**Hand-over note: visit to a builder of standby-power cabinets**

They need a hand-worked four-pole changeover switch disconnector, 1-0-2. It connects one load to the mains, to a generator or to neither. They link the two outputs to the load themselves. The body sits on the cabinet's mounting plate and the lever on the door.

**Safety**
- The two supplies must never be connected together.
- A hesitant hand must not draw out an arc.
- The neutral makes first and breaks last.
- With a welded contact, the lever must not reach 0.
- The door opens only at 0, and shuts only if lever and switch agree.

**Ratings:** IEC 60947-3; 690 V, 50 Hz, 250 A continuous; 132 kW motors at 400 V (AC-23); 4 kA for one second.

**Fits**
- Copper cables to 185 mm², from above and below.
- Body within 330 wide, 200 high and 110 mm deep, without the shaft.
- At most 5 kg complete, as one fitter holds it up.
- M6 screws into the plate.
- Door's outer face 595 mm from the plate, 3 mm either way, and up to 5 mm out of line. Sheet 2 to 4 mm, already punched: a 40 mm hole, and four of 4 mm on a 68 mm square. IP65 at the door.

**Handling:** the lever reaches at most 100 mm from its axis and needs at most 13 N m. It must stand a full pull of 200 N, round its swing or straight out.

**Business:** 10,000 a year, at a works cost of 130 euros or less. A three-pole version should follow on most of the same tools.

**Maker:** a switchgear works. Its largest press takes mouldings to 350 mm. Assembly is by hand, with no time for adjusting.

---

**What the hand may and may not do**

The lever chooses a supply, but it must not set the speed of the contacts. With a lever of 87 mm, a 200 N pull gives 17.4 N m; I take 20 N m as the load on the drive. The electrical load is 250 A continuous, with 4 kA for a second. The worst mechanical case is a full pull against a welded contact.

**Eight poles in one row**

Two four-pole switches could stand one behind the other. Two bases 68.5 deep already make 137 mm, over the limit of 110. So the poles stand side by side, 36 mm apart within a module, and the body is 299 mm wide.

A single four-pole base per side would need fewer pieces, but the three-pole version would then need a new one. I use a three-pole base 112 wide and a fourth-pole base 37.5 wide, which hangs on its neighbour by two hooks. The left side is the right side turned half round, so one set of tools makes both. One front plate, 299 long and within the press's 350, ties all four bases together.

**One rack between two supplies**

Two drives with a locking bar between them would need setting. Instead, the shaft turns a toothed selector that moves one rack 15 × π/2 = 23.6 mm either way. Toward 1, a slanted face in the rack pushes the left rocker's pin, while a straight slot locks the right one. Toward 2 the roles change. Two centring springs, preloaded to about 62 N, bring the rack back to 0 once the contacts are open.

**A spring throws the contacts**

If the rack drove the contacts directly, a slow hand would draw an arc. So each rocker charges a snap spring, from about 290 N to 425 N at dead centre, 41 degrees into its swing. The cam slide has free play and moves only after that. The spring then gives about (425 + 230)/2 × 7.6 mm = 2.5 J and throws the slide 15 mm.

Slots in the slide push the contact carrier back 7.5 mm. The first 5.5 close the gap and 2 load the contact springs. A crest 0.2 high holds the slide home. The neutral's gap is 5.0, so it makes first and breaks last.

A welded contact blocks the slide, and through it the rack, with the selector still about 48 degrees from 0.

**250 A through short copper**

A single break would need twice the gap and a flexible lead. A bridge with two breaks needs neither. Bars and bridges are 22 × 4 copper; notch and guide hole leave 72 mm², so 250/72 = 3.5 A/mm². At 4 kA for a second they warm by less than 25 K. Silver tin oxide is dear, so it goes only into tips of 10 × 10 × 2. Each contact spring presses its bridge with at least 5.3 mm × 15 N/mm = 80 N.

Three steel plates at each break split the arc. Each arc chamber has its own duct under its terminal to the cable end, away from the operator.

**Terminals that keep the mass down**

A clamp box round each bar opens to 21 mm for a 185 mm² cable. In steel, the sixteen boxes would weigh about 0.8 kg more and take the switch past 5 kg. Steel would also close a magnetic ring round one phase. They are sawn from an aluminium extrusion.

**Finding and locking the door**

The shaft is 8 mm square bar, 535 long. With the door open its end hangs an estimated 4 mm low. A funnel behind the door, 38 across, catches the coupler's 7 mm nose up to 15.5 mm off the axis.

The coupler has two unequal wings. They pass the funnel's lip only at 0, and ribs in the driver bar them unless the lever stands as the switch does. At 1 and 2 they lie behind the lip and hold the door. An O-ring squeezed by about 13% seals the driver. Studs stop the 3 mm gasket at 2 mm.

**Processes for 10,000 a year**

- Housing, carriers and cam slides are injection moulded in flame-retardant glass-filled polyamide, with 0.5 degrees of draft. The bases open to the front and need two slides for the cable ends.
- Bars, bridges, arc plates, tray and rack are blanked, which asks for round corners and one thickness. The rack's teeth are broached and it is case hardened.
- The cost aim rules out machining the drive from solid. The rocker is sintered, with few levels; the selector is metal injection moulded; the coupler is die-cast zinc.
- Clamp screws and spindles are cold headed.
- Hardened dowel pins serve as drive pins, guide pins and needles. They are bought, as are the rollers' bronze bushes, the other screws, the brass insert and the O-ring.

**Order of assembly**

1. Set out the three-pole bases and hang the fourth poles on them.
2. Braze the tips, thread the clamp boxes over the bars, drop these in and screw them down.
3. Add arc chutes and opening springs, then the carriers with bridges, contact springs and cam slides, and the needles.
4. Build the drive between front plate and coupling cover, lower it on, and drive eight screws from behind.
5. Slide the terminal covers on. Fit shaft, coupler and handle.

Inside the switch nothing is adjusted: stops and free play are moulded or blanked in. The shaft is pushed in to the front plate's floor and screwed fast; the coupler is pushed on until the shaft's end stops it, and screwed fast too.

**Check against the brief**

- Supplies never together: met; one rack locks one side while it moves the other.
- Hesitant hand: met in layout. The throw should finish at a friction of up to about 0.25, an estimate to be tested.
- Neutral first and last: met, by 0.5 mm of gap.
- Welded contact: met in geometry. At 20 N m the 468 mm of free shaft winds up about 12 degrees, so the lever can be forced to about 36 degrees from 0. The door stays locked there.
- Door opens only at 0 and shuts only in agreement: met. With its face at 595 mm, a locked door gives 3.5 to 5.5 mm before the wings catch.
- Ratings to IEC 60947-3: to be tested, for heating, making and breaking, insulation and short circuit.
- Cables: met; the clamp opens to 21 mm and the entry is 23 wide, and by IEC 60228 a 185 mm² conductor is at most 18 mm across if stranded, 21 if flexible.
- Size: met, 299 × 179 × 100 mm over lugs and hub.
- Mass: estimated at 4.4 kg, to be weighed.
- Plate and door fixings: met. The lugs have M6 slots, and the handle uses the punched holes.
- Door position: to be checked; it may stand 3.5 mm farther out, or about 4 nearer. As the coupler stops on the shaft, the errors in length of body, shaft and coupler must together stay within the 0.5 mm to spare.
- Door out of line by 5 mm: met; with the shaft's sag that makes about 9 of the 15.5 mm.
- IP65: to be tested.
- Lever reach: met, 87 mm.
- Lever torque: estimated at 7 to 11 N m depending on grease, to be tested.
- Full pull: to be tested. The shaft sees 20,000/(0.208 × 8³) = 188 MPa; cold-drawn C45 yields above 500 MPa, or about 290 in shear, so it holds. The weak place is the tray: a spindle's end presses on it with about 1.9 kN over 6 × 1.4 mm, or 226 MPa. DC01 sheet is sure to stand only 140 MPa, so the tray is of S420MC, good for 420. A straight pull relies on the set screws' grip.
- Works cost: not costed; it has to be worked out against the 130 euros before release. Shared left and right pieces, small silver tips and formed drive pieces serve it.
- Three-pole version: met in layout. It needs a new front plate, carrier and cam slide, and a cap over the notches in the base's outer wall; three-pole base, current path, terminals and handle carry over.
- Press: met; the longest moulding is 299 mm.
- Assembly without adjusting: met. The coupler's socket has a shoulder 28 mm deep (61 + 535 − 568), which stops on the shaft's end. A plain socket 35.5 deep would let the coupler slide 7.5 mm too far, and call for a gauge.

Of three other limits I accept only one: a worn switch is exchanged whole. There is no place for a padlock, so someone could switch on while a fitter works on the load; lever and door frame need a bolt that takes one and enters only at 0, its strength to be worked out. The terminals need retightening in service, and one forgotten can burn, so the terminal covers are laser marked with the torque, 10 N m, and a call for a yearly check.

**Open points**

- The model below still lacks the padlock bolt. Its shape, and its strength against the 20 N m, have to be worked out.
- This holds up the release, and must be settled before the dies for lever and door frame are cut.
- The works cost, too, has to be worked out before release.

design.py (build123d, millimetres) builds the pieces and their assembly, and ends with product, the parts list, where each made piece names the folder of its shop programs. Its other words: bodies: what moves as one, the first standing still; joins: how the copies of a body hold; joints: a tree, each at 0 in the pose drawn; stops: copies that meet at the end of a range; couples: gears, screws, belts and cables; followers: pushed along until they touch; springs: their two ends; order: each copy with the way it comes from, and how far; show: about six seconds of the product at work; stands: false if it is held, hung or bolted down; mounted: what a wall, door or bench holds; yearly: how many are made in a year; spec: the ratings, loads, sizes and flows of such a product; turn: leaves its place by turning; tools: tool points with their payload. Part 1 of 2:

FILE: design.py
"""Four-pole changeover switch disconnector, 1-0-2, 250 A, with a door-coupled lever.

Pieces are drawn with x to the right, y up and z out from the mounting plate. The left side is the right one, turned half round.
"""
from math import acos, atan2, cos, degrees, pi, radians, sin, tan

from build123d import *


DRAFT, WALL = 0.5, 2.5
SLOPE = tan(radians(DRAFT))

# Housing
BODY_W, SINGLE_W, PITCH = 112, 37.5, 36
BODY_H, PANEL_H, DEPTH, STEP = 128, 88.5, 75.5, 4.5
WIDTH, RIM = 2 * (BODY_W + SINGLE_W), DEPTH - STEP - WALL
BODY_X, SINGLE_X = BODY_W / 2, BODY_W + SINGLE_W / 2
TRIPLE = (-PITCH, 0, PITCH)
POLES = [BODY_X + x for x in TRIPLE] + [SINGLE_X]
COLLAR_W, COLLAR_H, COLLAR_WALL = 30.5, 10.5, 1.8
COLLAR_FRONT, COLLAR_BACK, COLLAR_BULGE = 63, 12, 5
ENTRY_W, ENTRY_FRONT = 23, 39.5
RIDGE_W, RIDGE_D, RIDGE_H, RIDGE_Z = 21, 6, 2.5, 53
LUG_W, LUG_T, LUG_RIB, LUG_TOP, LUG_HOLE_Y = 18, 3, 3, 89.5, 83
LUG_SLOT = 8.5, 6.6  # M6 socket cap screw, ISO 4762, on a washer of 11, ISO 7092
KEY_D, TERMINAL_Y = 8, 51
CHAMBER_W, CHAMBER_H, RIB = 33.7, 124.3, 2.2
DECK, DECK_H, GUIDE_Z, GUIDE_H = 49.5, 70, 29, 21.3  # notches for the front plate's bulkheads and the cam slide
TUBE_Y, HOOK_Y, HOOK_Z, HOOK_NECK = 30.5, 24, 31.5, 3.5
CATCH_Y, COVER_GAP = 30, 0.3
DUCT_W, DUCT_H, DUCT_Z = 17, 3, 3.8
GEARBOX_L, GEARBOX_H, GEARBOX_D = 223, 51, 18.5
STOP_WALL, INSIDE = 4, GEARBOX_H / 2 - WALL
BOSS_D, BOSS_H, HUB_D, HUB_H = 23, 3, 19.3, 6

# Current path
COPPER, BAR_W, BAR_NECK, BAR_Z, BAR_START = 4, 22, 18, 11, 10.5
BAR_SCREW_Y, BAR_HOLE, BAR_SINK = 31, 3.2, 6
TIP, TIP_T, TIP_Y, GAP, WIPE = 10, 2, 16, 5.5, 2
LEADS = (0, 0, 0, 0.5)  # the fourth pole, the neutral, makes first and breaks last
BAR_TOP = BAR_Z + COPPER
BRIDGE_Z = BAR_TOP + 2 * TIP_T + GAP
BOX_W, BOX_H, BOX_L, BOX_BACK, BOX_FRONT = 28, 42, 21, 3.5, 10.5  # opens to 21, for a 185 mm2 cable, IEC 60228
BOX_Z, BAR_END = BAR_Z - BOX_BACK, TERMINAL_Y + BOX_L / 2
CLAMP_D, CLAMP_L, CLAMP_KEY, KEY_DEPTH, PAD_T = 12, 28, 6, 7, 3  # tightened to 10 N m
SPIGOT_D, SPIGOT_BORE, PAD_HOLE, SINK, PUNCH_HOLE = 6, 4, 6.2, 1.5, 8
CLAMP_Z = BOX_Z + BOX_H - BOX_FRONT
CHUTE_W, CHUTE_L, CHUTE_H, CHUTE_Y, CHUTE_BACK, FLUE, FLUE_H = 24.4, 16.5, 30, 21.2, 2, 2.9, 15
KEY_RIB, BARRIER_Y = 3.3, CHUTE_Y + CHUTE_L + 0.15 + RIB / 2
SPLITTER_W, SPLITTER_L, SPLITTER_T, SPLITTER_Z = 21, 10.5, 1, (3, 6, 9)
CARRIER_H, CARRIER_FLOOR, CARRIER_ROOF, BEAM, CARRIER_PIN_Z = 12, BRIDGE_Z - 3, 41.5, 8, 44
PEG = 1.5  # at each end of a contact spring, which goes in squeezed between the two
PARTITIONS = [(a + b) / 2 for a, b in zip(POLES, POLES[1:])]
CARRIER_PINS = PARTITIONS[::2]

# Drive, greased on assembly
PIN, PIN_HOLE, EYE, SPINDLE, SPINDLE_HEAD, SPINDLE_L, SPINDLE_Z = 6, 5.99, 12, 6, 9, 17.4, 59.5
TROUGH_L, TROUGH_H, TROUGH_BACK, TROUGH_FLOOR = 220, 47, 58, 61
ROCKER_X, ROCKER_Y, ROCKER_Z, ROCKER_T, SWING = 49, -5, 65.2, 10, 90
DRIVE_R, DRIVE_ANGLE, CAM_R, CAM_ANGLE, CRANK_R, CRANK_ANGLE = 10, 15, 22, 47, 17, -36  # angles with the contacts open
KNUCKLE, CRANK_T, ANCHOR_D, ANCHOR_X = 4, 6.7, 7, 108.7
TEE_HEAD, TEE_W, TEE_T, STEM_W, STEM_L, FINGER_L = 4, 13.6, 1.5, 8.2, 38, 13.5
THROW, LEANS, LEAN_KNEE = 50, (60, 20), 4.5  # the rack turns the rocker so far, 9 degrees past dead centre, by a face of two slopes
CAM_KNEE, CAM_CREST, CAM_STROKE, CREST_RISE = 6.3, 12.6, 15, 0.4
AXLE, ROLLER_D, ROLLER_L, NEEDLE, NEEDLES = 4, 8, 4, 5, (30.5, 109.5)
KEEPER_X, KEEPER_Y, KEEPER_L, KEEPER_T = 115.5, 6, 9, 1.5
SLIDE_Z, SLIDE_W, SLIDE_Y = DECK + 0.3, 35, 5
MODULE, TEETH, PRESSURE, BACKLASH = 2, 15, radians(25), 0.1
PITCH_R = MODULE * TEETH / 2
TRAVEL = PITCH_R * pi / 2
TRAY_T, SLIDER_T, GEAR_T, JOURNAL_D, COLLAR_AF, PLAY = 2, 5, 5.6, 16, 19.4, 0.2
SLIDER_Z = DEPTH + TRAY_T
STOP_LEAN, END_GAP = 10, 0.4  # a leaning face of the rack stops on the selector's hub; its ends stay clear of the coupling cover
PLUNGER_X, PLUNGER_Y, PLUNGER_Z, PLUNGER_HEAD, PLUNGER_L = 39, -16.7, 83.7, 3, 27
GEARBOX_SCREWS = (80, 102), 18.5
SET_SCREW_Z, KEY_HOLE = SLIDER_Z + GEAR_T + 4.1, 5.6

# Shaft and handle; the handle's pieces count z from the legend plate's face
SHAFT, SHAFT_L, HANDLE_Z = 8, 535, 612
SQUARE, SOCKET = SHAFT + 0.1, SHAFT + 0.65  # broached in the selector; cast in the coupler, at its wide end
FRAME, FRAME_D, LEGEND, LEGEND_T, TICK_R = 90, 15, 88.5, 1.5, 37
GASKET_T, SQUEEZED, STUD_D, BACKING, BACKING_T, DOOR_HOLES, DOOR_HOLE = 3, 2, 7, 80, 3, 68, 40
BACKING_Z = -FRAME_D - SQUEEZED - BACKING_T  # the door's sheet, 2 to 4 thick, is left out from between gasket and backing plate
KNOB_D, KNOB_TOP_D, KNOB_H, LEVER_Z = 58, 55.5, 12.5, 0.4
GRIP_W, GRIP_L, GRIP_BACK, GRIP_FRONT, BLADE_W, NOSE_Y = 21.5, 87, 32, 53, 27, 17.5
BRACE_Y, BRACE_T = -8, 1.8
LEVER_SCREW_Y, LEVER_SCREW_Z, INSERT_D = 11.5, 46, 5
DRIVER_D, DRIVER_Z, SEAL_D, SEAL_Z, DRIVER_BORE, HEAD_W, HEAD_Z = 38.2, 0.4 - FRAME_D, 35, -5.5, 30, 20, 14
COUPLER_D, COUPLER_TAIL, COUPLER_TIP, COUPLER_SCREW_Z = 20, -44, -3.5, -38.5
COUPLER_SEAT = TROUGH_FLOOR + SHAFT_L - HANDLE_Z  # a shoulder in the socket stops here on the shaft's end
WING_R, WING_Z, WING_L, WINGS = 14, -32, 14, (6.5, 5)
WARD_T, WARD_PITCH = 3.5, 6.5  # the gaps between the driver's lower ribs are narrower than either wing
LIP_Z, FUNNEL_D, FUNNEL_L = WING_Z - 1.5 - BACKING_Z, 38, 10.5  # from the backing plate's back
SNAP_X, SNAP_Z = 25, -11

CUT, CENTRE = Mode.SUBTRACT, [(0, 0)]


def spoke(r, angle):
    return Vector(r * cos(radians(angle)), r * sin(radians(angle)))


STRUT = Vector(ROCKER_X - ANCHOR_X, ROCKER_Y) + spoke(CRANK_R, CRANK_ANGLE)  # from a snap spring's anchor to its crank

# Wire, outside diameter, active coils, free and fitted length
CONTACT_SPRING = 1.4, 10, 4, 16.3, CARRIER_ROOF - BRIDGE_Z - COPPER
OPENING_SPRING = 0.6, 8, 8, 26, CARRIER_FLOOR - WALL
SNAP_SPRING = 2.5, 14, 10, 51.5, STRUT.length - 2 * TEE_HEAD
CENTRING_SPRING = 1.5, 12, 20, 94, GEARBOX_L / 2 - STOP_WALL - 0.1 - PLUNGER_X - PLUNGER_HEAD


def both(x, y):
    """A place on the right side, and the same on the left."""
    return [(x, y), (-x, -y)]


def four(x, y, about=(0,)):
    """A place and its mirror images, about each of the given x."""
    return sorted({(x0 + i * x, j * y) for x0 in about for i in (1, -1) for j in (1, -1)})


def drawn(sketch, z0, z1, mode=Mode.ADD, on=Plane.XY):
    """Extrudes a sketch from z0 to z1, narrowing by the draft."""
    solids = [Solid.extrude(face, (0, 0, z1 - z0)) for face in sketch.faces()]
    solids = [s.draft(s.faces() - s.faces().filter_by(Plane.XY), Plane.XY, DRAFT if z1 > z0 else -DRAFT) for s in solids]
    add([on.offset(z0) * s for s in solids], mode=mode)


def blocks(places, w, h, z0, z1, mode=Mode.ADD, r=0, on=Plane.XY):
    """Drafted ribs, pads or pockets, w x h at z0."""
    with BuildSketch(mode=Mode.PRIVATE) as plan, Locations(*places):
        RectangleRounded(w, h, r) if r else Rectangle(w, h)
    drawn(plan.sketch, z0, z1, mode, on)


def rounds(places, d, z0, z1, mode=Mode.ADD):
    """Drafted bosses or cored holes, d across at z0."""
    with BuildSketch(mode=Mode.PRIVATE) as plan, Locations(*places):
        Circle(d / 2)
    drawn(plan.sketch, z0, z1, mode)


def holes(places, d, z0, z1):
    with Locations(*[(*p, (z0 + z1) / 2) for p in places]):
        Cylinder(d / 2, abs(z1 - z0), mode=CUT)


def outline(corners, mode=Mode.ADD):
    """A polygon from (x, y, corner radius)."""
    points, edges, ends = [Vector(x, y) for x, y, _ in corners], [], []
    for k, (point, (*_, r)) in enumerate(zip(points, corners)):
        into, out = (point - points[k - 1]).normalized(), (points[(k + 1) % len(points)] - point).normalized()
        back = r * tan(radians(into.get_angle(out)) / 2)
        ends.append((point - into * back, into, point + out * back))
    for k, (start, into, end) in enumerate(ends):
        edges.append(Edge.make_line(ends[k - 1][2], start))
        if start != end:
            edges.append(Edge.make_tangent_arc(start, into, end))
    add(Face(Wire(edges)), mode=mode)


def symmetric(half):
    return half + [(-x, y, r) for x, y, r in reversed(half) if x]


def collar_plan(inset, width, front):
    """The room inside a cable collar, or its outside: a rectangle with a bowed back."""
    radius = ((COLLAR_W / 2) ** 2 + COLLAR_BULGE**2) / (2 * COLLAR_BULGE)
    centre = COLLAR_BACK - COLLAR_BULGE + radius
    with BuildSketch(mode=Mode.PRIVATE) as plan:
        with Locations((0, centre)):
            Circle(radius - inset)
            Rectangle(width, 2 * front, align=(Align.CENTER, Align.MIN))
        Rectangle(width, front, align=(Align.CENTER, Align.MIN), mode=Mode.INTERSECT)
    return plan.sketch


def cable_end(poles, lugs):
    """What stands on a base's lower end: collars, and on the three-pole base ridges and lugs."""
    face = BODY_H / 2
    with BuildPart() as end:
        for x in poles:
            drawn(Pos(x, 0) * collar_plan(0, COLLAR_W, COLLAR_FRONT), face, face + COLLAR_H, on=Plane.XZ)
        for x in lugs:
            with BuildPart():
                with BuildSketch(Plane.YZ.offset(x)):
                    Polygon((-face, 0), (-LUG_TOP, 0), (-LUG_TOP, 5), (-face - COLLAR_H, COLLAR_BACK - 1.2), (-face, COLLAR_BACK), align=None)
                extrude(amount=LUG_W, both=True)
                blocks([(x, 0)], LUG_W + 0.2, 40, face, LUG_TOP, Mode.INTERSECT, on=Plane.XZ)
                blocks([(x, LUG_T + 10)], LUG_W - 2 * LUG_RIB, 20, LUG_TOP, face, CUT, on=Plane.XZ)
                with BuildSketch(), Locations((x, -LUG_HOLE_Y)):
                    SlotOverall(*LUG_SLOT, rotation=90)
                extrude(amount=LUG_T + 1, mode=CUT)
        for x in poles:
            drawn(Pos(x, 0) * collar_plan(COLLAR_WALL, COLLAR_W - 2 * COLLAR_WALL, RIM), face + COLLAR_H, face, CUT, Plane.XZ)
        if lugs:
            blocks([(x, RIDGE_Z) for x in poles], RIDGE_W, RIDGE_D, face, face + RIDGE_H, on=Plane.XZ)
            fillet(end.edges().filter_by(Axis.X).filter_by_position(Axis.Y, -face - RIDGE_H - 0.1, -face - RIDGE_H + 0.1), 1)
    return end.part


def entries(poles):
    """The cable entries through a base's lower wall."""
    with BuildPart() as entry:
        for x in poles:
            add(Solid.extrude(Plane.XZ.offset(BODY_H / 2) * Pos(x, 0) * collar_plan(COLLAR_WALL + 0.4, ENTRY_W, ENTRY_FRONT).face(), (0, 2.9, 0)))
    return entry.part


def ducts(poles):
    """Each arc chamber's own way out, under its terminal and away from the operator."""
    with BuildPart() as duct:
        blocks([(x, DUCT_Z) for x in poles], DUCT_W, DUCT_H, BODY_H / 2, BARRIER_Y - 1.5, on=Plane.XZ)
    return duct.part


def base_shell(poles, width, lugs=()):
    """A base with its chambers, ribs and cable ends."""
    recess, screws = (BODY_H - PANEL_H) / 2 + 1, four(0, BAR_SCREW_Y, poles)
    with BuildPart() as base:
        with BuildSketch(Plane.XZ):
            outline(symmetric([(width / 2 - RIM * SLOPE, 0, 0), (width / 2, RIM, 0)]))
        extrude(amount=BODY_H / 2, both=True)
        blocks(four(0, 0, poles), CHAMBER_W, CHAMBER_H, RIM, WALL, CUT, r=1.2)
        blocks(four(0, TERMINAL_Y), width - 2, BOX_L + 2.5, WALL - 1, BOX_Z)
        # Ribs that guide the carrier, hold bar, chute and box, and wall the terminal off: from x, at y, thick, up to z
        for x, y, t, z in [(BAR_W / 2 + WALL + 0.4, 0, RIB + 0.8, CARRIER_ROOF), (BAR_W / 2 + 0.5, CARRIER_H / 2 + 0.15 + RIB / 2, RIB, GUIDE_Z),
                           (BAR_NECK / 2 + 0.15, CHUTE_Y - 0.05 - KEY_RIB / 2, KEY_RIB, GUIDE_Z), (CHUTE_W / 2 + 0.1, TUBE_Y, RIB, GUIDE_Z),
                           (BAR_W / 2 + 0.15, BARRIER_Y, RIB, RIM), *[(BOX_W / 2 + 0.1, TERMINAL_Y + y, WALL, CLAMP_Z) for y in (-7, 7)]]:
            blocks(four((x + 17.5) / 2, y, poles), 17.5 - x, t, WALL, z)
        blocks(four(0, PANEL_H / 2 + 15), width + 10, 30, 0, STEP, CUT)
        blocks(four(0, (BODY_H - recess) / 2, poles), DUCT_W + 6, recess, STEP, 0)  # floors of the ducts, which also brace the lugs
        blocks(four(0, TIP_Y - 1, poles), 14, RIB, WALL, BAR_Z)  # seats of the bars
        blocks(four(0, BARRIER_Y, poles), CHAMBER_W + 1, RIB, WALL, BAR_Z)  # seats that also part the terminals from the arc gas
        rounds(screws, 7.5, WALL, BAR_Z)  # blind bosses for the bars' screws
        rounds(screws, 2.5, BAR_Z, WALL, CUT)
        rounds(four(0, 0, poles), 4.5, WALL, WALL + 3)  # seats of the opening springs
        end = cable_end(poles, lugs)
        add([end, end.mirror(Plane.XZ)])
        for opening in (entries(poles), ducts(poles)):
            add([opening, opening.mirror(Plane.XZ)], mode=CUT)
    return base.part


def triple_notches():
    """Room in the three-pole base's walls for bulkheads, cam slide and the fourth pole's hooks."""
    with BuildPart() as room:
        blocks(CENTRE, 2 * BODY_W, DECK_H - 0.4, RIM, DECK)
        blocks([(BODY_W / 2 - PITCH / 2, 0)], BODY_W + PITCH, GUIDE_H, DECK, GUIDE_Z)
        blocks([(BODY_W / 2, y) for y in (HOOK_Y, -HOOK_Y)], 10, HOOK_NECK + 0.4, DECK, HOOK_Z)
    return room.part


def single_notches():
    """Room in the fourth pole's inner wall for bulkhead and cam slide."""
    with BuildPart() as room:
        blocks([(-SINGLE_W, 0)], 2 * SINGLE_W, DECK_H - 0.4, RIM, DECK)
        blocks([(-SINGLE_W, 0)], 2 * SINGLE_W, GUIDE_H, DECK, GUIDE_Z)
    return room.part


LUGS, TUBES = (-PITCH / 2, PITCH / 2), four(PITCH / 2, TUBE_Y)


def make_three_pole_base():
    with BuildPart() as base:
        add(base_shell(TRIPLE, BODY_W, LUGS))
        rounds(TUBES, 11, WALL, DECK)
        add(triple_notches(), mode=CUT)
        rounds(TUBES, 8, 0, DECK - 3, CUT)
        holes(TUBES, 3.9, DECK - 3, DECK)
    return base.part


def make_fourth_pole_base():
    head = POLES[2] + CHAMBER_W / 2 - 0.25 - SINGLE_X
    with BuildPart() as base:
        add(base_shell((0,), SINGLE_W))
        add(single_notches(), mode=CUT)
        blocks([(head + 2, y) for y in (HOOK_Y, -HOOK_Y)], 5.6, HOOK_NECK, DECK, HOOK_Z)  # T-hooks
        blocks([(head - RIB / 2, y) for y in (HOOK_Y, -HOOK_Y)], RIB, 9, DECK, HOOK_Z)
    return base.part


def terminal_cover(poles, width, key_holes):
    inner = DECK_H / 2
    with BuildPart() as cover:
        with BuildSketch(Plane.XY.offset(RIM)):
            with Locations((0, inner)):
                Rectangle(width - COVER_GAP, BODY_H / 2 - inner, align=(Align.CENTER, Align.MIN))
            with Locations(*[(x, inner) for x in poles]):
                Rectangle(9, 12, mode=CUT)
        extrude(amount=WALL)
        chamfer(cover.faces().sort_by(Axis.Z)[-1].edges().filter_by(Axis.Y).filter_by(lambda e: e.length > 20), 0.4)
        if key_holes:
            holes([(x, TERMINAL_Y) for x in poles], KEY_D, RIM, RIM + WALL)
        top, barb = RIM + WALL, CATCH_Y - 1.05
        with BuildSketch(*[Plane.YZ.offset(x) for x in poles]):  # snap fingers
            Polygon((inner + 6, top), (barb, top), (barb - 0.65, top + 0.85), (barb - 1.2, top + 0.85), (barb - 2.6, top - 0.2), (barb - 2.6, top - 1.2), (inner + 6, top - 1.2), align=None)
        extrude(amount=3, both=True)
        blocks([(x, BARRIER_Y + 2.5) for x in (poles[0] - CHAMBER_W / 2 + 1, poles[-1] + CHAMBER_W / 2 - 1)], 1.7, 3.4, RIM, RIM - 2.5)
    return cover.part


def make_terminal_cover():
    return terminal_cover(TRIPLE, BODY_W, True)


def make_fourth_pole_cover():
    return terminal_cover((0,), SINGLE_W, False)


SPINDLES = both(ROCKER_X, ROCKER_Y)
GUIDE_PINS = both(PLUNGER_X - 1, ROCKER_Y + spoke(DRIVE_R, DRIVE_ANGLE).Y)  # they stand in the rack's slots, and take its side load
BUFFER = Vector(SPINDLES[0]).dot(spoke(1, CAM_ANGLE)) - (EYE + STOP_WALL) / 2  # from the shaft to the middle of the wall that stops a rocker
COVER_SCREWS = [place for x in GEARBOX_SCREWS[0] for place in both(x, GEARBOX_SCREWS[1])]


def arc_slots(radius, start, width):
    """The slots in which the rockers' pins swing."""
    with BuildSketch(mode=Mode.PRIVATE) as slots:
        with Locations(Location(SPINDLES[0]), Location(SPINDLES[1], 180)):
            SlotArc(Edge.make_circle(radius, start_angle=start, end_angle=start + SWING), width)
    return slots.sketch


def make_front_plate():
    under, poles = DEPTH - WALL, POLES + [-x for x in POLES]
    tubes = four(PITCH / 2, TUBE_Y, (BODY_X, -BODY_X))
    with BuildPart() as plate:
        blocks(CENTRE, WIDTH, PANEL_H, DEPTH, RIM)
        blocks(CENTRE, WIDTH - 2 * WALL, PANEL_H - 2 * WALL, RIM, under, CUT)
        blocks(four(0, DECK_H / 2 + 9.9), WIDTH + 10, 20, RIM, RIM + WALL + 0.1, CUT)
        # Behind: catches for the terminal covers, ribs on the arc chutes, bulkheads that shut each pole off, screw bosses
        blocks(four(0, CATCH_Y), WIDTH - WALL, 2, under, RIM + WALL + 0.1)
        blocks(four(CHUTE_W / 2 - 1.5, DECK_H / 2 - 5.6, poles), 2, 11, under, BAR_TOP + CHUTE_H + 0.2)
        blocks(CENTRE + [place for x in PARTITIONS for place in both(x, 0)], RIB, DECK_H - 0.7, under, DECK)
        blocks(both(PARTITIONS[1], SLIDE_Y), BODY_W, SLIDE_W + 0.6, DECK, TROUGH_BACK, CUT)
        rounds(tubes, 7.5, under, DECK)
        rounds(tubes, 2.95, DECK, under - 2, CUT)
        blocks(four(KEEPER_X, KEEPER_Y), KEEPER_L, KEEPER_T, under, TROUGH_BACK)  # ribs that shut the outer needles in their cages
        # The trough for the snap mechanisms, with the selector's rear bearing
        blocks(CENTRE, TROUGH_L + 2 * WALL, TROUGH_H + 2 * WALL, under, TROUGH_BACK, r=3)
        blocks(CENTRE, TROUGH_L + 0.1, TROUGH_H, DEPTH, TROUGH_FLOOR, CUT, r=1)
        rounds(CENTRE, JOURNAL_D + 2 * WALL, TROUGH_FLOOR, under - 3)
        rounds(CENTRE, JOURNAL_D + PLAY, SLIDER_Z, TROUGH_FLOOR, CUT)
        with BuildSketch(mode=Mode.PRIVATE) as walls:  # the rockers' arms strike these as the contacts close; the guide pins stand on them
            with PolarLocations(BUFFER, 2, CAM_ANGLE):
                Rectangle(STOP_WALL, 2 * BUFFER + 18)
            with PolarLocations(BUFFER, 2, CAM_ANGLE + 90):
                Rectangle(WALL, 2 * BUFFER)
            Rectangle(TROUGH_L, TROUGH_H + WALL, mode=Mode.INTERSECT)
        drawn(walls.sketch, TROUGH_FLOOR, DEPTH)
        rounds(both(ANCHOR_X, 0), ANCHOR_D + 0.1, TROUGH_FLOOR, DEPTH)
        rounds(both(ANCHOR_X + 0.3, 0), 2.4, TROUGH_BACK, DEPTH - 3, CUT)
        rounds(SPINDLES, SPINDLE_HEAD + 2 * WALL, TROUGH_FLOOR, ROCKER_Z - 0.3)
        rounds(SPINDLES, SPINDLE_HEAD + 0.2, ROCKER_Z, SPINDLE_Z, CUT)
        drawn(arc_slots(DRIVE_R, DRIVE_ANGLE, 2), TROUGH_FLOOR, ROCKER_Z - 0.3)  # this rib and its like in the coupling cover shut the drive pin in
        drawn(arc_slots(CAM_R, CAM_ANGLE + 0.9, PIN + 0.7), TROUGH_FLOOR, TROUGH_BACK, CUT)
        blocks([place for x in GEARBOX_SCREWS[0] for place in both(x, GEARBOX_SCREWS[1] + 1.2)], 9.4, 11.8, TROUGH_FLOOR, DEPTH, r=2)
        rounds(COVER_SCREWS, 6.2, TROUGH_BACK, DEPTH - 3, CUT)
        holes(COVER_SCREWS, 3.2, DEPTH - 3, DEPTH)
    return plate.part


def make_coupling_cover():
    front, guide = DEPTH + GEARBOX_D, SLIDER_Z + SLIDER_T + 0.4
    under, length, side = front - WALL, GEARBOX_L - 2 * STOP_WALL, PLUNGER_Y + CENTRING_SPRING[1] / 2 + 1
    with BuildPart() as cover:
        blocks(CENTRE, GEARBOX_L, GEARBOX_H, DEPTH, front)
        blocks(CENTRE, length, 2 * INSIDE, DEPTH, under, CUT, r=1)
        rounds(CENTRE, BOSS_D, front, front + BOSS_H)
        rounds(CENTRE, HUB_D + PLAY, SLIDER_Z, front + BOSS_H, CUT)
        with BuildSketch(Plane.XY.offset(DEPTH)), Locations(*four(0, GEARBOX_H / 2 + 0.1)):
            Rectangle(0.8, 0.8, rotation=45)  # centre seam
        extrude(amount=GEARBOX_D, mode=CUT)
        # Ribs that hold down the rack and house the centring springs, bosses for guide pins and screws, key hole for the set screw
        blocks([(x, 0) for x, _ in GUIDE_PINS], 2, 2 * INSIDE + 2, under, guide)
        rounds(GUIDE_PINS, 10, under, guide)
        rounds(GUIDE_PINS, PIN + 0.2, guide, under + 0.1, CUT)
        for y, z in ((side, guide), (PLUNGER_Y, PLUNGER_Z + CENTRING_SPRING[1] / 2 + 0.2)):
            blocks(both((PLUNGER_X + length / 2) / 2, y), length / 2 - PLUNGER_X + 2, 1.6, under, z)
        drawn(arc_slots(DRIVE_R, DRIVE_ANGLE, 1.6), under, guide)
        blocks([place for x in GEARBOX_SCREWS[0] for place in both(x, INSIDE - 0.5)], 1.8, 3, under, SLIDER_Z)
        rounds(COVER_SCREWS, 6.4, under, SLIDER_Z)
        rounds(COVER_SCREWS, 2.45, SLIDER_Z, under - 1, CUT)
        with BuildSketch(Plane.XZ.offset(INSIDE - 1)), Locations((0, SET_SCREW_Z)):
            Circle(KEY_HOLE / 2)
        extrude(amount=WALL + 2, mode=CUT)
    return cover.part


def make_fixed_bar(drilled=True):
    """Two notches key it to ribs of the base, and a countersunk screw holds it down."""
    near, far = CHUTE_Y - KEY_RIB - 0.2, CHUTE_Y + 0.1
    with BuildPart() as bar:
        with BuildSketch():
            outline(symmetric([(BAR_W / 2, BAR_START, 2), (BAR_W / 2, near, 0.8), (BAR_NECK / 2, near, 0.4),
                               (BAR_NECK / 2, far, 0.4), (BAR_W / 2, far, 0.8), (BAR_W / 2, BAR_END, 2)]))
        extrude(amount=COPPER)
        if drilled:
            with Locations((0, BAR_SCREW_Y, COPPER)):
                CounterSinkHole(BAR_HOLE / 2, BAR_SINK / 2, COPPER, 90)
    return bar.part


def make_bridge():
    with BuildPart() as bridge:
        with BuildSketch():
            side = [(4.5, TIP_Y + 8.5, 2), (BAR_W / 2, 9, 4)]
            outline(symmetric(side + [(x, -y, r) for x, y, r in reversed(side)]))
            Circle(2, mode=CUT)
        extrude(amount=COPPER)
    return bridge.part


def make_contact_tip():
    with BuildPart() as tip:
        with BuildSketch():
            RectangleRounded(TIP, TIP, 1)
        extrude(amount=TIP_T)
    return tip.part


# An aluminium extrusion: a steel box would close a magnetic ring round one phase
BOX_SECTION = symmetric([(BOX_W / 2, 0, 1.5), (BOX_W / 2, BOX_H, 1.5)])
BOX_WINDOW = symmetric([(BAR_W / 2 + 0.4, BOX_BACK, 0.4), (BAR_W / 2 + 0.4, BOX_H - BOX_FRONT, 0.4)])


def make_terminal_box():
    with BuildPart() as box:
        with BuildSketch(Plane.XZ):
            outline(BOX_SECTION)
            outline(BOX_WINDOW, CUT)
        extrude(amount=BOX_L / 2, both=True)
        holes(CENTRE, CLAMP_D, BOX_H - BOX_FRONT, BOX_H)
        holes(CENTRE, PUNCH_HOLE, 0, BOX_BACK)  # for the punch that flares the clamp screw
    return box.part


def make_clamp_screw(flared=True):
    """Its hollow tip is flared in the pressure plate's countersink, short of the cable; the plate stays free to swivel."""
    r, bore, neck, flare = SPIGOT_D / 2, SPIGOT_BORE / 2, SINK - PAD_T - 0.1, 1.1
    tail = [(r, neck), (r + flare, neck - flare), (bore + flare, neck - flare)]
    if not flared:
        tail = [(x, neck - flare * (1 + flare / (r + bore))) for x in (r, bore)]
    with BuildPart() as screw:
        with BuildSketch(Plane.XZ):
            Polygon((0, CLAMP_L), (CLAMP_D / 2, CLAMP_L), (CLAMP_D / 2, 0), (r, 0), *tail, (bore, neck), (0, neck), align=None)
        revolve()
        with BuildSketch(Plane.XY.offset(CLAMP_L)):
            RegularPolygon(CLAMP_KEY / 2, 6, major_radius=False)
        extrude(amount=-KEY_DEPTH, mode=CUT)
    return screw.part


def make_pressure_plate(sunk=True):
    with BuildPart() as plate:
        with BuildSketch():
            RectangleRounded(BAR_W, BOX_L - 1, 2)
            Circle(PAD_HOLE / 2, mode=CUT)
        extrude(amount=PAD_T)
        if sunk:
            chamfer(plate.faces().sort_by(Axis.Z)[0].inner_wires()[0].edges(), SINK)
    return plate.part


def flue():
    """Behind the arc plates, open to both sides."""
    with BuildPart() as room:
        blocks([(0, CHUTE_BACK + FLUE / 2)], 2 * CHUTE_W, FLUE, 0, -FLUE_H, on=Plane.XZ)
    return room.part


def make_arc_chute():
    """Drawn lying on its back wall, which shuts the terminal off up to its cover. The roof turns the gas into the flue."""
    tall = RIM - BAR_TOP - 0.2
    with BuildPart() as chute:
        blocks([(0, CHUTE_H / 2)], CHUTE_W, CHUTE_H, 0, CHUTE_L)
        blocks([(0, tall / 2)], CHUTE_W, tall, 0, CHUTE_BACK)
        for y, h, floor in [(0, 2 * FLUE_H, CHUTE_BACK + 0.5), (FLUE_H + WALL + CHUTE_H / 2, CHUTE_H, CHUTE_BACK), (FLUE_H, FLUE_H, CHUTE_L - 3.8)]:
            blocks([(0, y)], CHUTE_W - 6, h, CHUTE_L, floor, CUT)
        blocks([(0, z) for z in SPLITTER_Z], SPLITTER_W + 0.4, SPLITTER_T + 0.35, CHUTE_L, CHUTE_L - SPLITTER_L - 0.1, CUT)
        add(flue(), mode=CUT)
    return chute.part


def make_arc_plate():
    with BuildPart() as plate:
        with BuildSketch():
            outline(symmetric([(0, 8, 1), (5, 5.5, 2), (7.6, 0, 0.6), (SPLITTER_W / 2, 0, 0.6), (SPLITTER_W / 2, SPLITTER_L, 0.6)]))
        extrude(amount=SPLITTER_T)
    return plate.part


def make_carrier():
    """A frame round each bridge and its spring, on an I-beam that pulls the bridges off their contacts."""
    window, high, top = BAR_W + 0.5, CARRIER_ROOF - BRIDGE_Z, CARRIER_ROOF + WALL
    frame, face = window + 2 * WALL, CARRIER_H / 2
    beam, span = [((POLES[0] + POLES[3]) / 2, CARRIER_ROOF + BEAM / 2)], POLES[3] - POLES[0] + frame - 2 * WALL
    with BuildPart() as carrier:
        blocks([(x, (CARRIER_FLOOR + top) / 2) for x in POLES], frame, top - CARRIER_FLOOR, 0, face, r=2, on=Plane.XZ)
        blocks(beam, span, BEAM, 0, face, r=1, on=Plane.XZ)
        blocks(beam, span - 2 * WALL, BEAM - 2 * WALL, face, WALL / 2, CUT, r=1, on=Plane.XZ)
        blocks([(x, CARRIER_PIN_Z) for x in CARRIER_PINS], 10, 9, 0, face, r=3, on=Plane.XZ)
        blocks([(x, BRIDGE_Z - lead + high / 2) for x, lead in zip(POLES, LEADS)], window + 0.1, high + 0.1, face, 0, CUT, r=0.5, on=Plane.XZ)
        with BuildSketch(Plane.XZ), Locations(*[(x, CARRIER_PIN_Z) for x in CARRIER_PINS]):
            Circle(AXLE / 2 + 0.05)  # the base's partitions shut pins and rollers in
        extrude(amount=face, mode=CUT)
        mirror(about=Plane.XZ)
        for x, lead in zip(POLES, LEADS):  # pegs for bridge and springs
            for d, z0, z1 in [(3.7, CARRIER_FLOOR + 1, BRIDGE_Z - lead + COPPER + PEG), (4.5, CARRIER_FLOOR + 1, CARRIER_FLOOR - 2.5), (4.5, CARRIER_ROOF + 1, CARRIER_ROOF - lead - PEG)]:
                rounds([(x, 0)], d, z0, z1)
    return carrier.part


CHEEK_Y = CARRIER_H / 2 + 0.25


def cam_slots():
    """Steep over the gap, gentle over the wipe, then past a crest, behind which the contact springs hold the slide home."""
    z = CARRIER_PIN_Z - 0.1
    with BuildSketch(mode=Mode.PRIVATE) as slot:
        with BuildLine():
            FilletPolyline((0, z), (CAM_KNEE, z - GAP + 0.3), (CAM_CREST, z - GAP - WIPE - CREST_RISE), (CAM_STROKE, z - GAP - WIPE), radius=6)
            offset(amount=ROLLER_D / 2 + 0.1)
        make_face()
    return [Plane.XZ * Pos(x, 0) * slot.face() for x in CARRIER_PINS]


def make_cam_slide():
    """Its head rolls on two needles behind the trough, and shuts the cam pin off from the poles."""
    top, track, half = TROUGH_BACK - 0.4, TROUGH_BACK - NEEDLE, 10.25
    cages = [(x - NEEDLE / 2 - 0.2, x + NEEDLE / 2 + CAM_STROKE / 2 + 0.2) for x in NEEDLES]
    x0, x1, edge = cages[0][0] - WALL, CARRIER_PINS[1] + CAM_STROKE + ROLLER_D / 2 + 3, SLIDE_Y + SLIDE_W / 2 - 2.2
    off, on = [Vector(SPINDLES[0]) + spoke(CAM_R, CAM_ANGLE + a) for a in (0, SWING)]
    window = on.X + CAM_STROKE - PIN / 2 - 0.1, off.X + PIN / 2 + 0.1  # lost motion: the pin meets the slide at the rocker's dead centre
    cells = [*cages, (window[1] + 3, cages[1][0] - WALL), (cages[1][1] + WALL, x1 - WALL)]
    pockets = [(*cell, *row, track) for cell in cells for row in ((-half, half), (half + RIB, edge))]
    pockets += [(*window, -half, on.Y - PIN, track), (*window, on.Y - PIN / 2 - 0.4, edge, SLIDE_Z + 1.2)]
    with BuildPart() as slide:
        blocks([((x0 + x1) / 2, SLIDE_Y)], x1 - x0, SLIDE_W, SLIDE_Z, top)
        blocks(four(0, CHEEK_Y + ROLLER_L / 2, [(x0 + x1) / 2]), x1 - x0, ROLLER_L, SLIDE_Z, GUIDE_Z + 0.3)
        for xa, xb, ya, yb, floor in pockets:
            blocks([((xa + xb) / 2, (ya + yb) / 2)], xb - xa, yb - ya, top, floor, CUT, r=0.5)
        extrude(cam_slots(), CARRIER_H, both=True, mode=CUT)
    return slide.part


ROCKER_PINS = [spoke(DRIVE_R, DRIVE_ANGLE), spoke(CAM_R, CAM_ANGLE)]


def make_rocker(drilled=True):
    """An arm for the pins, and a crank that ends in a knuckle."""
    with BuildPart() as rocker:
        with BuildSketch():
            for a, b in [(Vector(), ROCKER_PINS[0]), (Vector(), ROCKER_PINS[1]), ROCKER_PINS]:
                SlotCenterPoint((a + b) / 2, b, EYE)
            with Locations(spoke(CRANK_R, CRANK_ANGLE)):
                Circle(KNUCKLE / 2)
        extrude(amount=ROCKER_T)
        with BuildSketch(Plane.XY.offset(ROCKER_T)):
            Polygon((0, -4.5), (CRANK_R, -1.2), (CRANK_R, 1.2), (0, 4.5), align=None, rotation=CRANK_ANGLE)
        extrude(amount=-CRANK_T)
        holes(CENTRE, SPINDLE + 0.1, 0, ROCKER_T)
        if drilled:
            holes([(p.X, p.Y) for p in ROCKER_PINS], PIN_HOLE, 0, ROCKER_T)
    return rocker.part


def make_spindle():
    """Its head lies in the front plate, shut in by the rocker; its end stands in the tray."""
    with BuildPart() as spindle:
        for d, length in ((SPINDLE_HEAD, ROCKER_Z - SPINDLE_Z), (SPINDLE, SPINDLE_L)):
            Cylinder(d / 2, length, align=(Align.CENTER, Align.CENTER, Align.MIN))
    return spindle.part


def tee(pivot, tip):
    """Its head takes one end of a snap spring and rocks on the pivot. The stems of two overlap in the spring, and keep it straight."""
    side = [(1, TEE_W / 2, 0.6), (TEE_HEAD, TEE_W / 2, 0.6), (TEE_HEAD, STEM_W / 2, 0.4)]
    with BuildPart() as end:
        with BuildSketch():
            outline([(x, -y, r) for x, y, r in side] + [(STEM_L, -STEM_W / 2, 2), *tip] + side[::-1])
            Circle(pivot / 2 + 0.03, mode=CUT)
        extrude(amount=TEE_T)
    return end.part


def make_spring_guide():
    """On the front plate's anchor. Its finger lies along the knuckle, behind the crank."""
    inner, end = KNUCKLE / 2 + 0.03, STEM_L + FINGER_L
    return tee(ANCHOR_D, [(STEM_L, inner, 2), (end, inner, 0.5), (end, STEM_W / 2, 1)])


def make_spring_seat():
    """On the crank's knuckle."""
    return tee(KNUCKLE, [(STEM_L, STEM_W / 2, 2)])


def make_plunger():
    """At 0 its head rests on a rib of the coupling cover and on the rack's shoulder."""
    wire, outer = CENTRING_SPRING[:2]
    with BuildPart() as plunger:
        rounds(CENTRE, outer, 0, PLUNGER_HEAD)
        rounds(CENTRE, outer - 2 * wire - 0.3, PLUNGER_HEAD, PLUNGER_L)
        rounds(CENTRE, 4.8, PLUNGER_L, PLUNGER_HEAD, CUT)
    return plunger.part


def make_tray():
    with BuildPart() as tray:
        with BuildSketch():
            RectangleRounded(GEARBOX_L - 2 * STOP_WALL - 0.6, 2 * INSIDE - 0.3, 2)
            add(arc_slots(DRIVE_R, DRIVE_ANGLE, PIN + 0.8), mode=CUT)
        extrude(amount=TRAY_T)
        holes(CENTRE, JOURNAL_D + 0.6, 0, TRAY_T)
        holes(SPINDLES, SPINDLE + 0.1, 0, TRAY_T)
        holes(GUIDE_PINS, PIN + 0.1, 0, TRAY_T)
        holes(COVER_SCREWS, 3.2, 0, TRAY_T)
    return tray.part


def slider_track():
    """A straight slot locks the drive pin open. The slanted face charges the snap spring to close; the upright one opens.

    A welded contact holds the pin against the upright face with the lever still nearer to 1 or 2 than to 0.
    """
    off, over, on = [Vector(SPINDLES[0]) + spoke(DRIVE_R, DRIVE_ANGLE + a) for a in (0, THROW, SWING)]
    r, bend = PIN / 2 + 0.15, ROCKER_Y + LEAN_KNEE
    low, lock, high = off.Y - r, off.Y + r, ROCKER_Y + DRIVE_R + r
    slant = lambda point, y, lean: Vector(point.X + (y - point.Y) * tan(radians(lean)), y)
    knee = slant(over + Vector(TRAVEL, 0) + spoke(PIN / 2, -LEANS[1]), bend, LEANS[1])
    closing = [(p.X, p.Y, PIN / 2) for p in (slant(knee, low, LEANS[0]), knee, slant(knee, high, LEANS[1]))]
    opening = [(on.X + TRAVEL - PIN / 2, y, 2) for y in (high, lock)]
    mouth = TRAVEL + HUB_D / 2 + 0.3
    hub = Vector(TRAVEL, 0) + spoke(HUB_D / 2 + 0.05, STOP_LEAN)
    stop = [(slant(hub, y, -STOP_LEAN).X, y, corner) for y, corner in ((lock, 0.5), (8, 2))]
    return [(mouth, -8, 2), (mouth, low, 0.5), *closing, *opening, *stop]


def make_rack_slider(teeth=True):
    end, wide, arm = GEARBOX_L / 2 - STOP_WALL - END_GAP - TRAVEL, INSIDE - 0.4, PLUNGER_Y + CENTRING_SPRING[1] / 2 + 0.2
    half_gap = lambda rise: pi * MODULE / 4 + BACKLASH / 2 + rise * tan(PRESSURE)
    rack = [(k * pi * MODULE + side * half_gap(rise), rise - PITCH_R, 0.4) for k in range(-4, 5)
            for side, rise in ((-1, MODULE), (-1, -1.25 * MODULE), (1, -1.25 * MODULE), (1, MODULE))]
    turned_round = lambda corners: [(-x, -y, r) for x, y, r in corners]
    track, shoulder = slider_track(), PLUNGER_X - 0.1
    with BuildPart() as slider:
        with BuildSketch():
            side = [(shoulder, -wide, 1), (shoulder, arm, 0.5), (end, arm, 2), (end, 14, 2), (ROCKER_X + 6, 14, 2), (ROCKER_X, wide, 2)]
            outline(side + turned_round(side))
            outline((rack if teeth else [rack[0], rack[-1]]) + track + symmetric([(TRAVEL + 5, PITCH_R + 1.25 * MODULE, 2)]) + turned_round(track), CUT)
        extrude(amount=SLIDER_T)
    return slider.part


def set_screw_hole(z):
    """M5, from below."""
    with Locations((0, -SHAFT, z)):
        Cylinder(2.5, 2 * SHAFT, rotation=(90, 0, 0), mode=CUT)


def gear_plan(inset):
    """Involute teeth, moved in by inset."""
    base, tip, root = PITCH_R * cos(PRESSURE), PITCH_R + MODULE - inset, PITCH_R - 1.25 * MODULE - inset
    involute = lambda r: degrees(tan(acos(base / r)) - acos(base / r))
    half = lambda r: 90 / TEETH - degrees(BACKLASH / 2 / PITCH_R + inset / base) + involute(PITCH_R) - involute(r)
    with BuildLine(mode=Mode.PRIVATE) as teeth:
        for a in [360 / TEETH * k - 90 for k in range(TEETH)]:
            for side in (-1, 1):
                Line(spoke(root, a + side * half(base)), spoke(base, a + side * half(base)))
                ThreePointArc(*[spoke(r, a + side * half(r)) for r in (base, PITCH_R, tip)])
            Line(spoke(tip, a - half(tip)), spoke(tip, a + half(tip)))
            Line(spoke(root, a + half(base)), spoke(root, a + 360 / TEETH - half(base)))
    return Face(Wire(teeth.edges()))


def make_selector(machined=True):
    """Journal, toothed sector, thrust collar and hub. The shaft's socket is broached parallel."""
    front, collar = DEPTH + GEARBOX_D + HUB_H, DEPTH + GEARBOX_D - WALL - 0.3
    with BuildPart() as selector:
        loft([Pos(0, 0, SLIDER_Z + z) * gear_plan(z * SLOPE) for z in (0, GEAR_T)], ruled=True)
        blocks(CENTRE, COLLAR_AF, COLLAR_AF, SLIDER_Z + GEAR_T, collar, r=6.5)
        with BuildSketch(mode=Mode.PRIVATE) as bare:  # nine teeth are left
            Polygon((0, 0), *[spoke(4 * PITCH_R, 90 + k * 360 / TEETH) for k in (-3, 0, 3)], align=None)
        drawn(bare.sketch, collar, SLIDER_Z, CUT)
        rounds(CENTRE, HUB_D, SLIDER_Z, front)
        rounds(CENTRE, JOURNAL_D, SLIDER_Z, TROUGH_FLOOR + 0.3)
        rounds(CENTRE, JOURNAL_D - 4, TROUGH_FLOOR, SLIDER_Z, CUT)
        blocks(CENTRE, SHAFT - 0.1, SHAFT - 0.1, SLIDER_Z, front, CUT, r=0.3)
        if machined:
            with Locations((0, 0, front)):
                Box(SQUARE, SQUARE, 2 * (front - SLIDER_Z), mode=CUT)
            set_screw_hole(SET_SCREW_Z)
    return selector.part


def make_shaft():
    with BuildPart() as shaft:
        with BuildSketch():
            RectangleRounded(SHAFT, SHAFT, 0.3)  # bright square bar, EN 10278, cold drawn (C45+C)
        extrude(amount=SHAFT_L)
    return shaft.part


def make_coupler(tapped=True):
    """The pointed nose finds the funnel, the plain length behind it centres, and two unequal wings let the door shut one way only."""
    r = COUPLER_D / 2
    with BuildPart() as coupler:
        for side, wing in zip((1, -1), WINGS):
            blocks([(side * (WING_R - 4), 0)], 8, wing, WING_Z, WING_Z + WING_L)
        chamfer(coupler.edges().group_by(Axis.Z)[-1], 1.2)
        with BuildSketch(Plane.XZ):
            Polygon((0, COUPLER_TAIL), (r - 0.2, COUPLER_TAIL), (r, WING_Z), (r - 0.2, COUPLER_TIP - 9), (3.5, COUPLER_TIP), (0, COUPLER_TIP), align=None)
        revolve()
        blocks(CENTRE, SOCKET, SOCKET, COUPLER_TAIL, COUPLER_SEAT, CUT, r=0.5)
        rounds(CENTRE, 6, COUPLER_SEAT, COUPLER_TIP - 5, CUT)  # keeps the nose from being cast solid
        if tapped:
            set_screw_hole(COUPLER_SCREW_Z)
    return coupler.part


def make_driver():
    """It insulates the lever's screw from the shaft. Its jaws keep the wings when a door of up to 5 is pulled against the interlock."""
    back, shoulder, roof = WING_Z, SEAL_Z - 1.5, -1
    bore, journal, screw = DRIVER_BORE / 2, DRIVER_D / 2, [(0, LEVER_SCREW_Y)]
    with BuildPart() as driver:
        with BuildSketch(Plane.XZ):  # skirt, flange, journal and seat of the O-ring
            Polygon((bore, back), (bore + 2.8, back), (bore + 3, DRIVER_Z), (journal + 2, DRIVER_Z), (journal + 1.95, DRIVER_Z + WALL), (journal, DRIVER_Z + WALL),
                    (journal - 0.1, shoulder), (SEAL_D / 2, shoulder), (SEAL_D / 2 - 0.1, roof), (0, roof), (0, roof - 3), (bore - 0.3, roof - 3), align=None)
        revolve()
        with BuildSketch(mode=Mode.PRIVATE) as head:
            Circle(SEAL_D / 2 - 0.5)
            Rectangle(HEAD_W, SEAL_D, mode=Mode.INTERSECT)
        drawn(head.sketch, roof, HEAD_Z)
        blocks(CENTRE, HEAD_W - 6, SEAL_D - 8, roof - 3, HEAD_Z - 3, CUT, r=4)
        rounds(screw, 10, HEAD_Z - 2, 2)
        for side, wing in zip((1, -1), WINGS):  # jaws for the coupler's wings
            blocks([(side * (COUPLER_D / 2 + 2.75), y * (wing / 2 + 2)) for y in (1, -1)], 5.5, 4, roof - 3, back)
        blocks([(x, COUPLER_D / 2 + 2.4) for x in (-5, 5)], 4, 5.4, HEAD_Z - 2, back)  # ribs that centre the coupler from above
        with BuildSketch(mode=Mode.PRIVATE) as wards:  # ribs that bar the wings unless the lever stands as the switch does
            with GridLocations(WARD_PITCH, 0, 3, 1):
                Rectangle(WARD_T, DRIVER_D, align=(Align.CENTER, Align.MAX))
            Circle(bore + 1, mode=Mode.INTERSECT)
            Circle(COUPLER_D / 2, mode=CUT)
        drawn(wards.sketch, HEAD_Z - 2, back)
        with BuildSketch(Plane.XZ):  # tapered mouth
            Polygon((0, back), (WING_R - 2, back), (COUPLER_D / 2, back + 2), (0, back + 2), align=None)
        revolve(mode=CUT)
        rounds(screw, INSERT_D, HEAD_Z, HEAD_Z - 9.5, CUT)
    return driver.part


DOOR_SCREWS = four(DOOR_HOLES / 2, DOOR_HOLES / 2)


def make_door_frame():
    back, under = -FRAME_D, -LEGEND_T - WALL
    with BuildPart() as frame:
        blocks(CENTRE, FRAME, FRAME, back, -LEGEND_T, r=3.5)
        blocks(CENTRE, FRAME - 2 * WALL, FRAME - 2 * WALL, back, under, CUT, r=1.5)
        # Bearing, ribs, bosses and catches for the legend plate
        blocks(CENTRE, 1.6, FRAME - WALL, under, back)
        rounds(CENTRE, DRIVER_D + 8, under, back)
        rounds(DOOR_SCREWS, 10.6, under, back)
        rounds(DOOR_SCREWS, STUD_D, back, back - SQUEEZED)  # studs bear on the door and limit the gasket's squeeze
        blocks(four(SNAP_X - 1.6, 0), 3, 4, under, SNAP_Z)
        rounds(CENTRE, DRIVER_D + 4.5, back, back + 3, CUT)
        rounds(CENTRE, DRIVER_D + 0.35, back + 3, under, CUT)
        mouth = frame.edges().filter_by(GeomType.CIRCLE).filter_by_position(Axis.Z, back + 2.9, back + 3.1).sort_by(SortBy.RADIUS)[0]
        chamfer(mouth, 0.5)  # lead-in for the O-ring
        holes(CENTRE, SEAL_D + 0.25, under, 0)
        rounds(DOOR_SCREWS, 2.9, back - SQUEEZED, under + 1, CUT)
        blocks(four(SNAP_X + 1.1, 0), 2.4, 5.5, -LEGEND_T, under, CUT)
    return frame.part


def make_legend_plate():
    with BuildPart() as legend:
        with BuildSketch():
            RectangleRounded(LEGEND, LEGEND, 2)
            Circle(SEAL_D / 2 + 0.5, mode=CUT)
            with Locations(*four(SNAP_X - 0.9, 0)):
                Rectangle(2, 7, mode=CUT)
        extrude(amount=-LEGEND_T)
        chamfer(legend.faces().sort_by(Axis.Z)[-1].outer_wire().edges(), 0.5)
        with BuildSketch(), PolarLocations(TICK_R, 3, 0, 270):
            Rectangle(6, 1.2)
        extrude(amount=-0.5, mode=CUT)
        with BuildSketch(Plane.XZ), Locations((SNAP_X, SNAP_Z - 0.05)):  # snap hooks
            root = -LEGEND_T - SNAP_Z + 0.05
            Polygon((0, 0), (-0.6, 0), (-0.6, -0.6), (0.4, -2.5), (1.2, -2.5), (1.5, root), (0.1, root), align=None)
            mirror(about=Plane.YZ)
        extrude(amount=2.5, both=True)
    return legend.part


def make_gasket():
    """Closed-cell EPDM. It seals under the frame's bearing ring and round the four studs; the frame drains at its corners."""
    with BuildPart() as gasket:
        with BuildSketch():
            RectangleRounded(FRAME - 0.5, FRAME - 0.5, 10)
        extrude(amount=GASKET_T)
        holes(CENTRE, DOOR_HOLE, 0, GASKET_T)
        holes(DOOR_SCREWS, STUD_D - 0.3, 0, GASKET_T)
    return gasket.part


def wing_slots():
    with BuildPart() as slots:
        for side, wing in zip((1, -1), WINGS):
            blocks([(side * (WING_R - 4), 0)], 9.6, wing + 1.6, LIP_Z - FUNNEL_L, LIP_Z, r=0.6)
    return slots.part


def make_backing_plate():
    """Its funnel catches the shaft's end up to 15 off the axis. The coupler's wings pass the funnel's lip only at 0."""
    bore, throat, mouth = DRIVER_BORE / 2 + 3.7, COUPLER_D / 2 + 0.5, LIP_Z - FUNNEL_L
    with BuildPart() as plate:
        with BuildSketch():
            RectangleRounded(BACKING, BACKING, 6)
            Circle(bore + 1, mode=CUT)
        extrude(amount=BACKING_T)
        holes(DOOR_SCREWS, 3.9, 0, BACKING_T)
        with BuildSketch(Plane.XZ):
            Polygon((bore, BACKING_T), (bore - 0.2, LIP_Z - 3.5), (bore - 1.8, LIP_Z - 3.5), (WING_R, LIP_Z), (throat, LIP_Z), (throat + 0.1, LIP_Z - 1),
                    (FUNNEL_D / 2, mouth), (bore + WALL - 0.3, mouth), (bore + WALL, BACKING_T), align=None)
        revolve()
        add(wing_slots(), mode=CUT)
    return plate.part


def blade_section():
    """Across the lever: flanks that flare toward the knob, and a crowned front."""
    half = GRIP_W / 2
    with BuildSketch(mode=Mode.PRIVATE) as section:
        with BuildLine():
            Polyline((0, LEVER_Z), (BLADE_W / 2 + 0.2, LEVER_Z), (BLADE_W / 2, KNOB_H))
            ThreePointArc((BLADE_W / 2, KNOB_H), (half + 0.9, 22), (half + 0.1, GRIP_BACK))
            Line((half + 0.1, GRIP_BACK), (half - 0.1, GRIP_FRONT - 1.2))
            mirror(about=Plane.YZ)
            ThreePointArc((half - 0.1, GRIP_FRONT - 1.2), (0, GRIP_FRONT), (0.1 - half, GRIP_FRONT - 1.2))
        make_face()
        fillet(section.vertices().group_by(Axis.Y)[-1], 1)
    return Plane.XZ * section.face()

def make_lever():
    r, top, under = KNOB_D / 2, KNOB_TOP_D / 2, GRIP_FRONT - 3
    grip = [(0, -GRIP_L / 2)]
    with BuildPart() as lever:
        with BuildSketch(Plane.XZ):  # the blade's nose is a cone
            Polygon((0, LEVER_Z), (top, LEVER_Z), (top, KNOB_H), (NOSE_Y + 3, GRIP_FRONT), (0, GRIP_FRONT), align=None)
        revolve()
        with BuildPart():  # its heel runs straight back
            rounds(CENTRE, KNOB_D + 0.6, GRIP_BACK, LEVER_Z)
            split(bisect_by=Plane.XZ)
        blocks(grip, KNOB_D, GRIP_L, GRIP_BACK, GRIP_FRONT)
        extrude(blade_section(), 2 * GRIP_L, both=True, mode=Mode.INTERSECT)
        with BuildSketch(Plane.YZ):  # facet on the nose
            Polygon((top, KNOB_H + 0.5), (r, GRIP_FRONT), (NOSE_Y, GRIP_FRONT), align=None)
        extrude(amount=r, both=True, mode=CUT)
        with BuildSketch(Plane.XZ):  # knob
            outline([(0, LEVER_Z, 0), (r - 0.05, LEVER_Z, 0), (top, KNOB_H, 0.8), (0, KNOB_H, 0)])
        revolve()
        # Hollow from behind, with flats for the driver
        with BuildSketch(mode=Mode.PRIVATE) as sides:
            Circle(top - 2)
            Rectangle(HEAD_W + 5.5, KNOB_D, mode=CUT)
        drawn(sides.sketch, LEVER_Z, KNOB_H - WALL, CUT)
        with BuildPart(mode=CUT):
            with BuildSketch(Plane.XZ):
                outline(symmetric([(HEAD_W / 2 + 0.1, LEVER_Z, 0), (HEAD_W / 2 - 0.05, HEAD_Z + 0.5, 0), (8.4, 28, 0), (8.1, under, 0)]))
            extrude(amount=r, both=True)
            with BuildSketch(Plane.YZ):
                Polygon((3.5 - r, LEVER_Z), (top - 3.5, LEVER_Z), (top - 3.7, KNOB_H), (NOSE_Y - 2, under), (4 - r, under), align=None)
            extrude(amount=r, both=True, mode=Mode.INTERSECT)
            with BuildSketch(mode=Mode.PRIVATE) as brace, Locations((0, BRACE_Y)):  # crossed ribs keep the blade square under torque
                for angle in (45, -45):
                    Rectangle(2 * HEAD_W, BRACE_T, rotation=angle)
            drawn(brace.sketch, under, HEAD_Z + 0.5, CUT)
        blocks([(0, WALL - GRIP_L + 8.4 + 18.6 * k) for k in range(3)], GRIP_W - 2 * WALL, 16.8, GRIP_BACK, under, CUT, r=1.5)
        screw = [(0, LEVER_SCREW_Y)]
        rounds(screw, 8.6, under, HEAD_Z)
        rounds(screw, 11, under, LEVER_SCREW_Z - WALL)
        rounds(screw, 7.5, GRIP_FRONT, LEVER_SCREW_Z, CUT)
        rounds(screw, 4.9, HEAD_Z, LEVER_SCREW_Z, CUT)
    return lever.part


def make_spring(wire, outer, coils, free, fitted):
    with BuildPart() as spring:
        with BuildSketch():
            Circle(outer / 2)
            Circle(outer / 2 - wire, mode=CUT)
        extrude(amount=fitted)
    return spring.part


def turned(*profile):
    """A standard part from its outline (radius, z)."""
    with BuildPart() as part:
        with BuildSketch(Plane.XZ):
            Polygon((0, profile[0][1]), *profile, (0, profile[-1][1]), align=None)
        revolve()
    return part.part


def make_dowel(d, length):
    """ISO 8734: a lead of 15 degrees, and a rounded end."""
    with BuildPart() as pin:
        add(turned((d / 2 - 0.16 * d * tan(radians(15)), 0), (d / 2, 0.16 * d), (d / 2, length)))
        fillet(pin.edges().filter_by(GeomType.CIRCLE).sort_by(Axis.Z)[-1], 0.08 * d)
    return pin.part


def make_sleeve(bore, d, length):
    with BuildPart() as sleeve:
        add(turned((d / 2, 0), (d / 2, length)))
        holes(CENTRE, bore, 0, length)
    return sleeve.part


def make_bar_screw():
    return turned((1, -12), (1.5, -11), (1.5, -1.5), (BAR_SINK / 2, 0))


def make_tapping_screw(d, length):
    return turned((0.1 * d, -length), (d / 2, 0.8 * d - length), (d / 2, 0), (0.945 * d, 0), (0.945 * d, 0.48 * d), (0.63 * d, 0.83 * d))


def socketed(screw, key, top, depth):
    with BuildPart() as part:
        add(screw)
        with BuildSketch(Plane.XY.offset(top)):
            RegularPolygon(key / 2, 6, major_radius=False)
        extrude(amount=-depth, mode=CUT)
    return part.part


def make_set_screw():
    return socketed(turned((1.9, -6), (2.5, -5.4), (2.5, 0)), 2.5, 0, 2.3)


def make_lever_screw():
    return socketed(turned((1.55, -40), (2, -39.5), (2, 0), (3.5, 0), (3.5, 3.6), (3.15, 4)), 3, 4, 2.2)


def make_o_ring():
    with BuildPart() as ring:
        Torus(SEAL_D / 2 + 1, 1)
    return ring.part


WALL_PLANE = Pos(0, 0, LUG_TOP) * Rot(90, 0, 0)
HALVES = [Rot(0, 0, 0), Rot(0, 0, 180)]
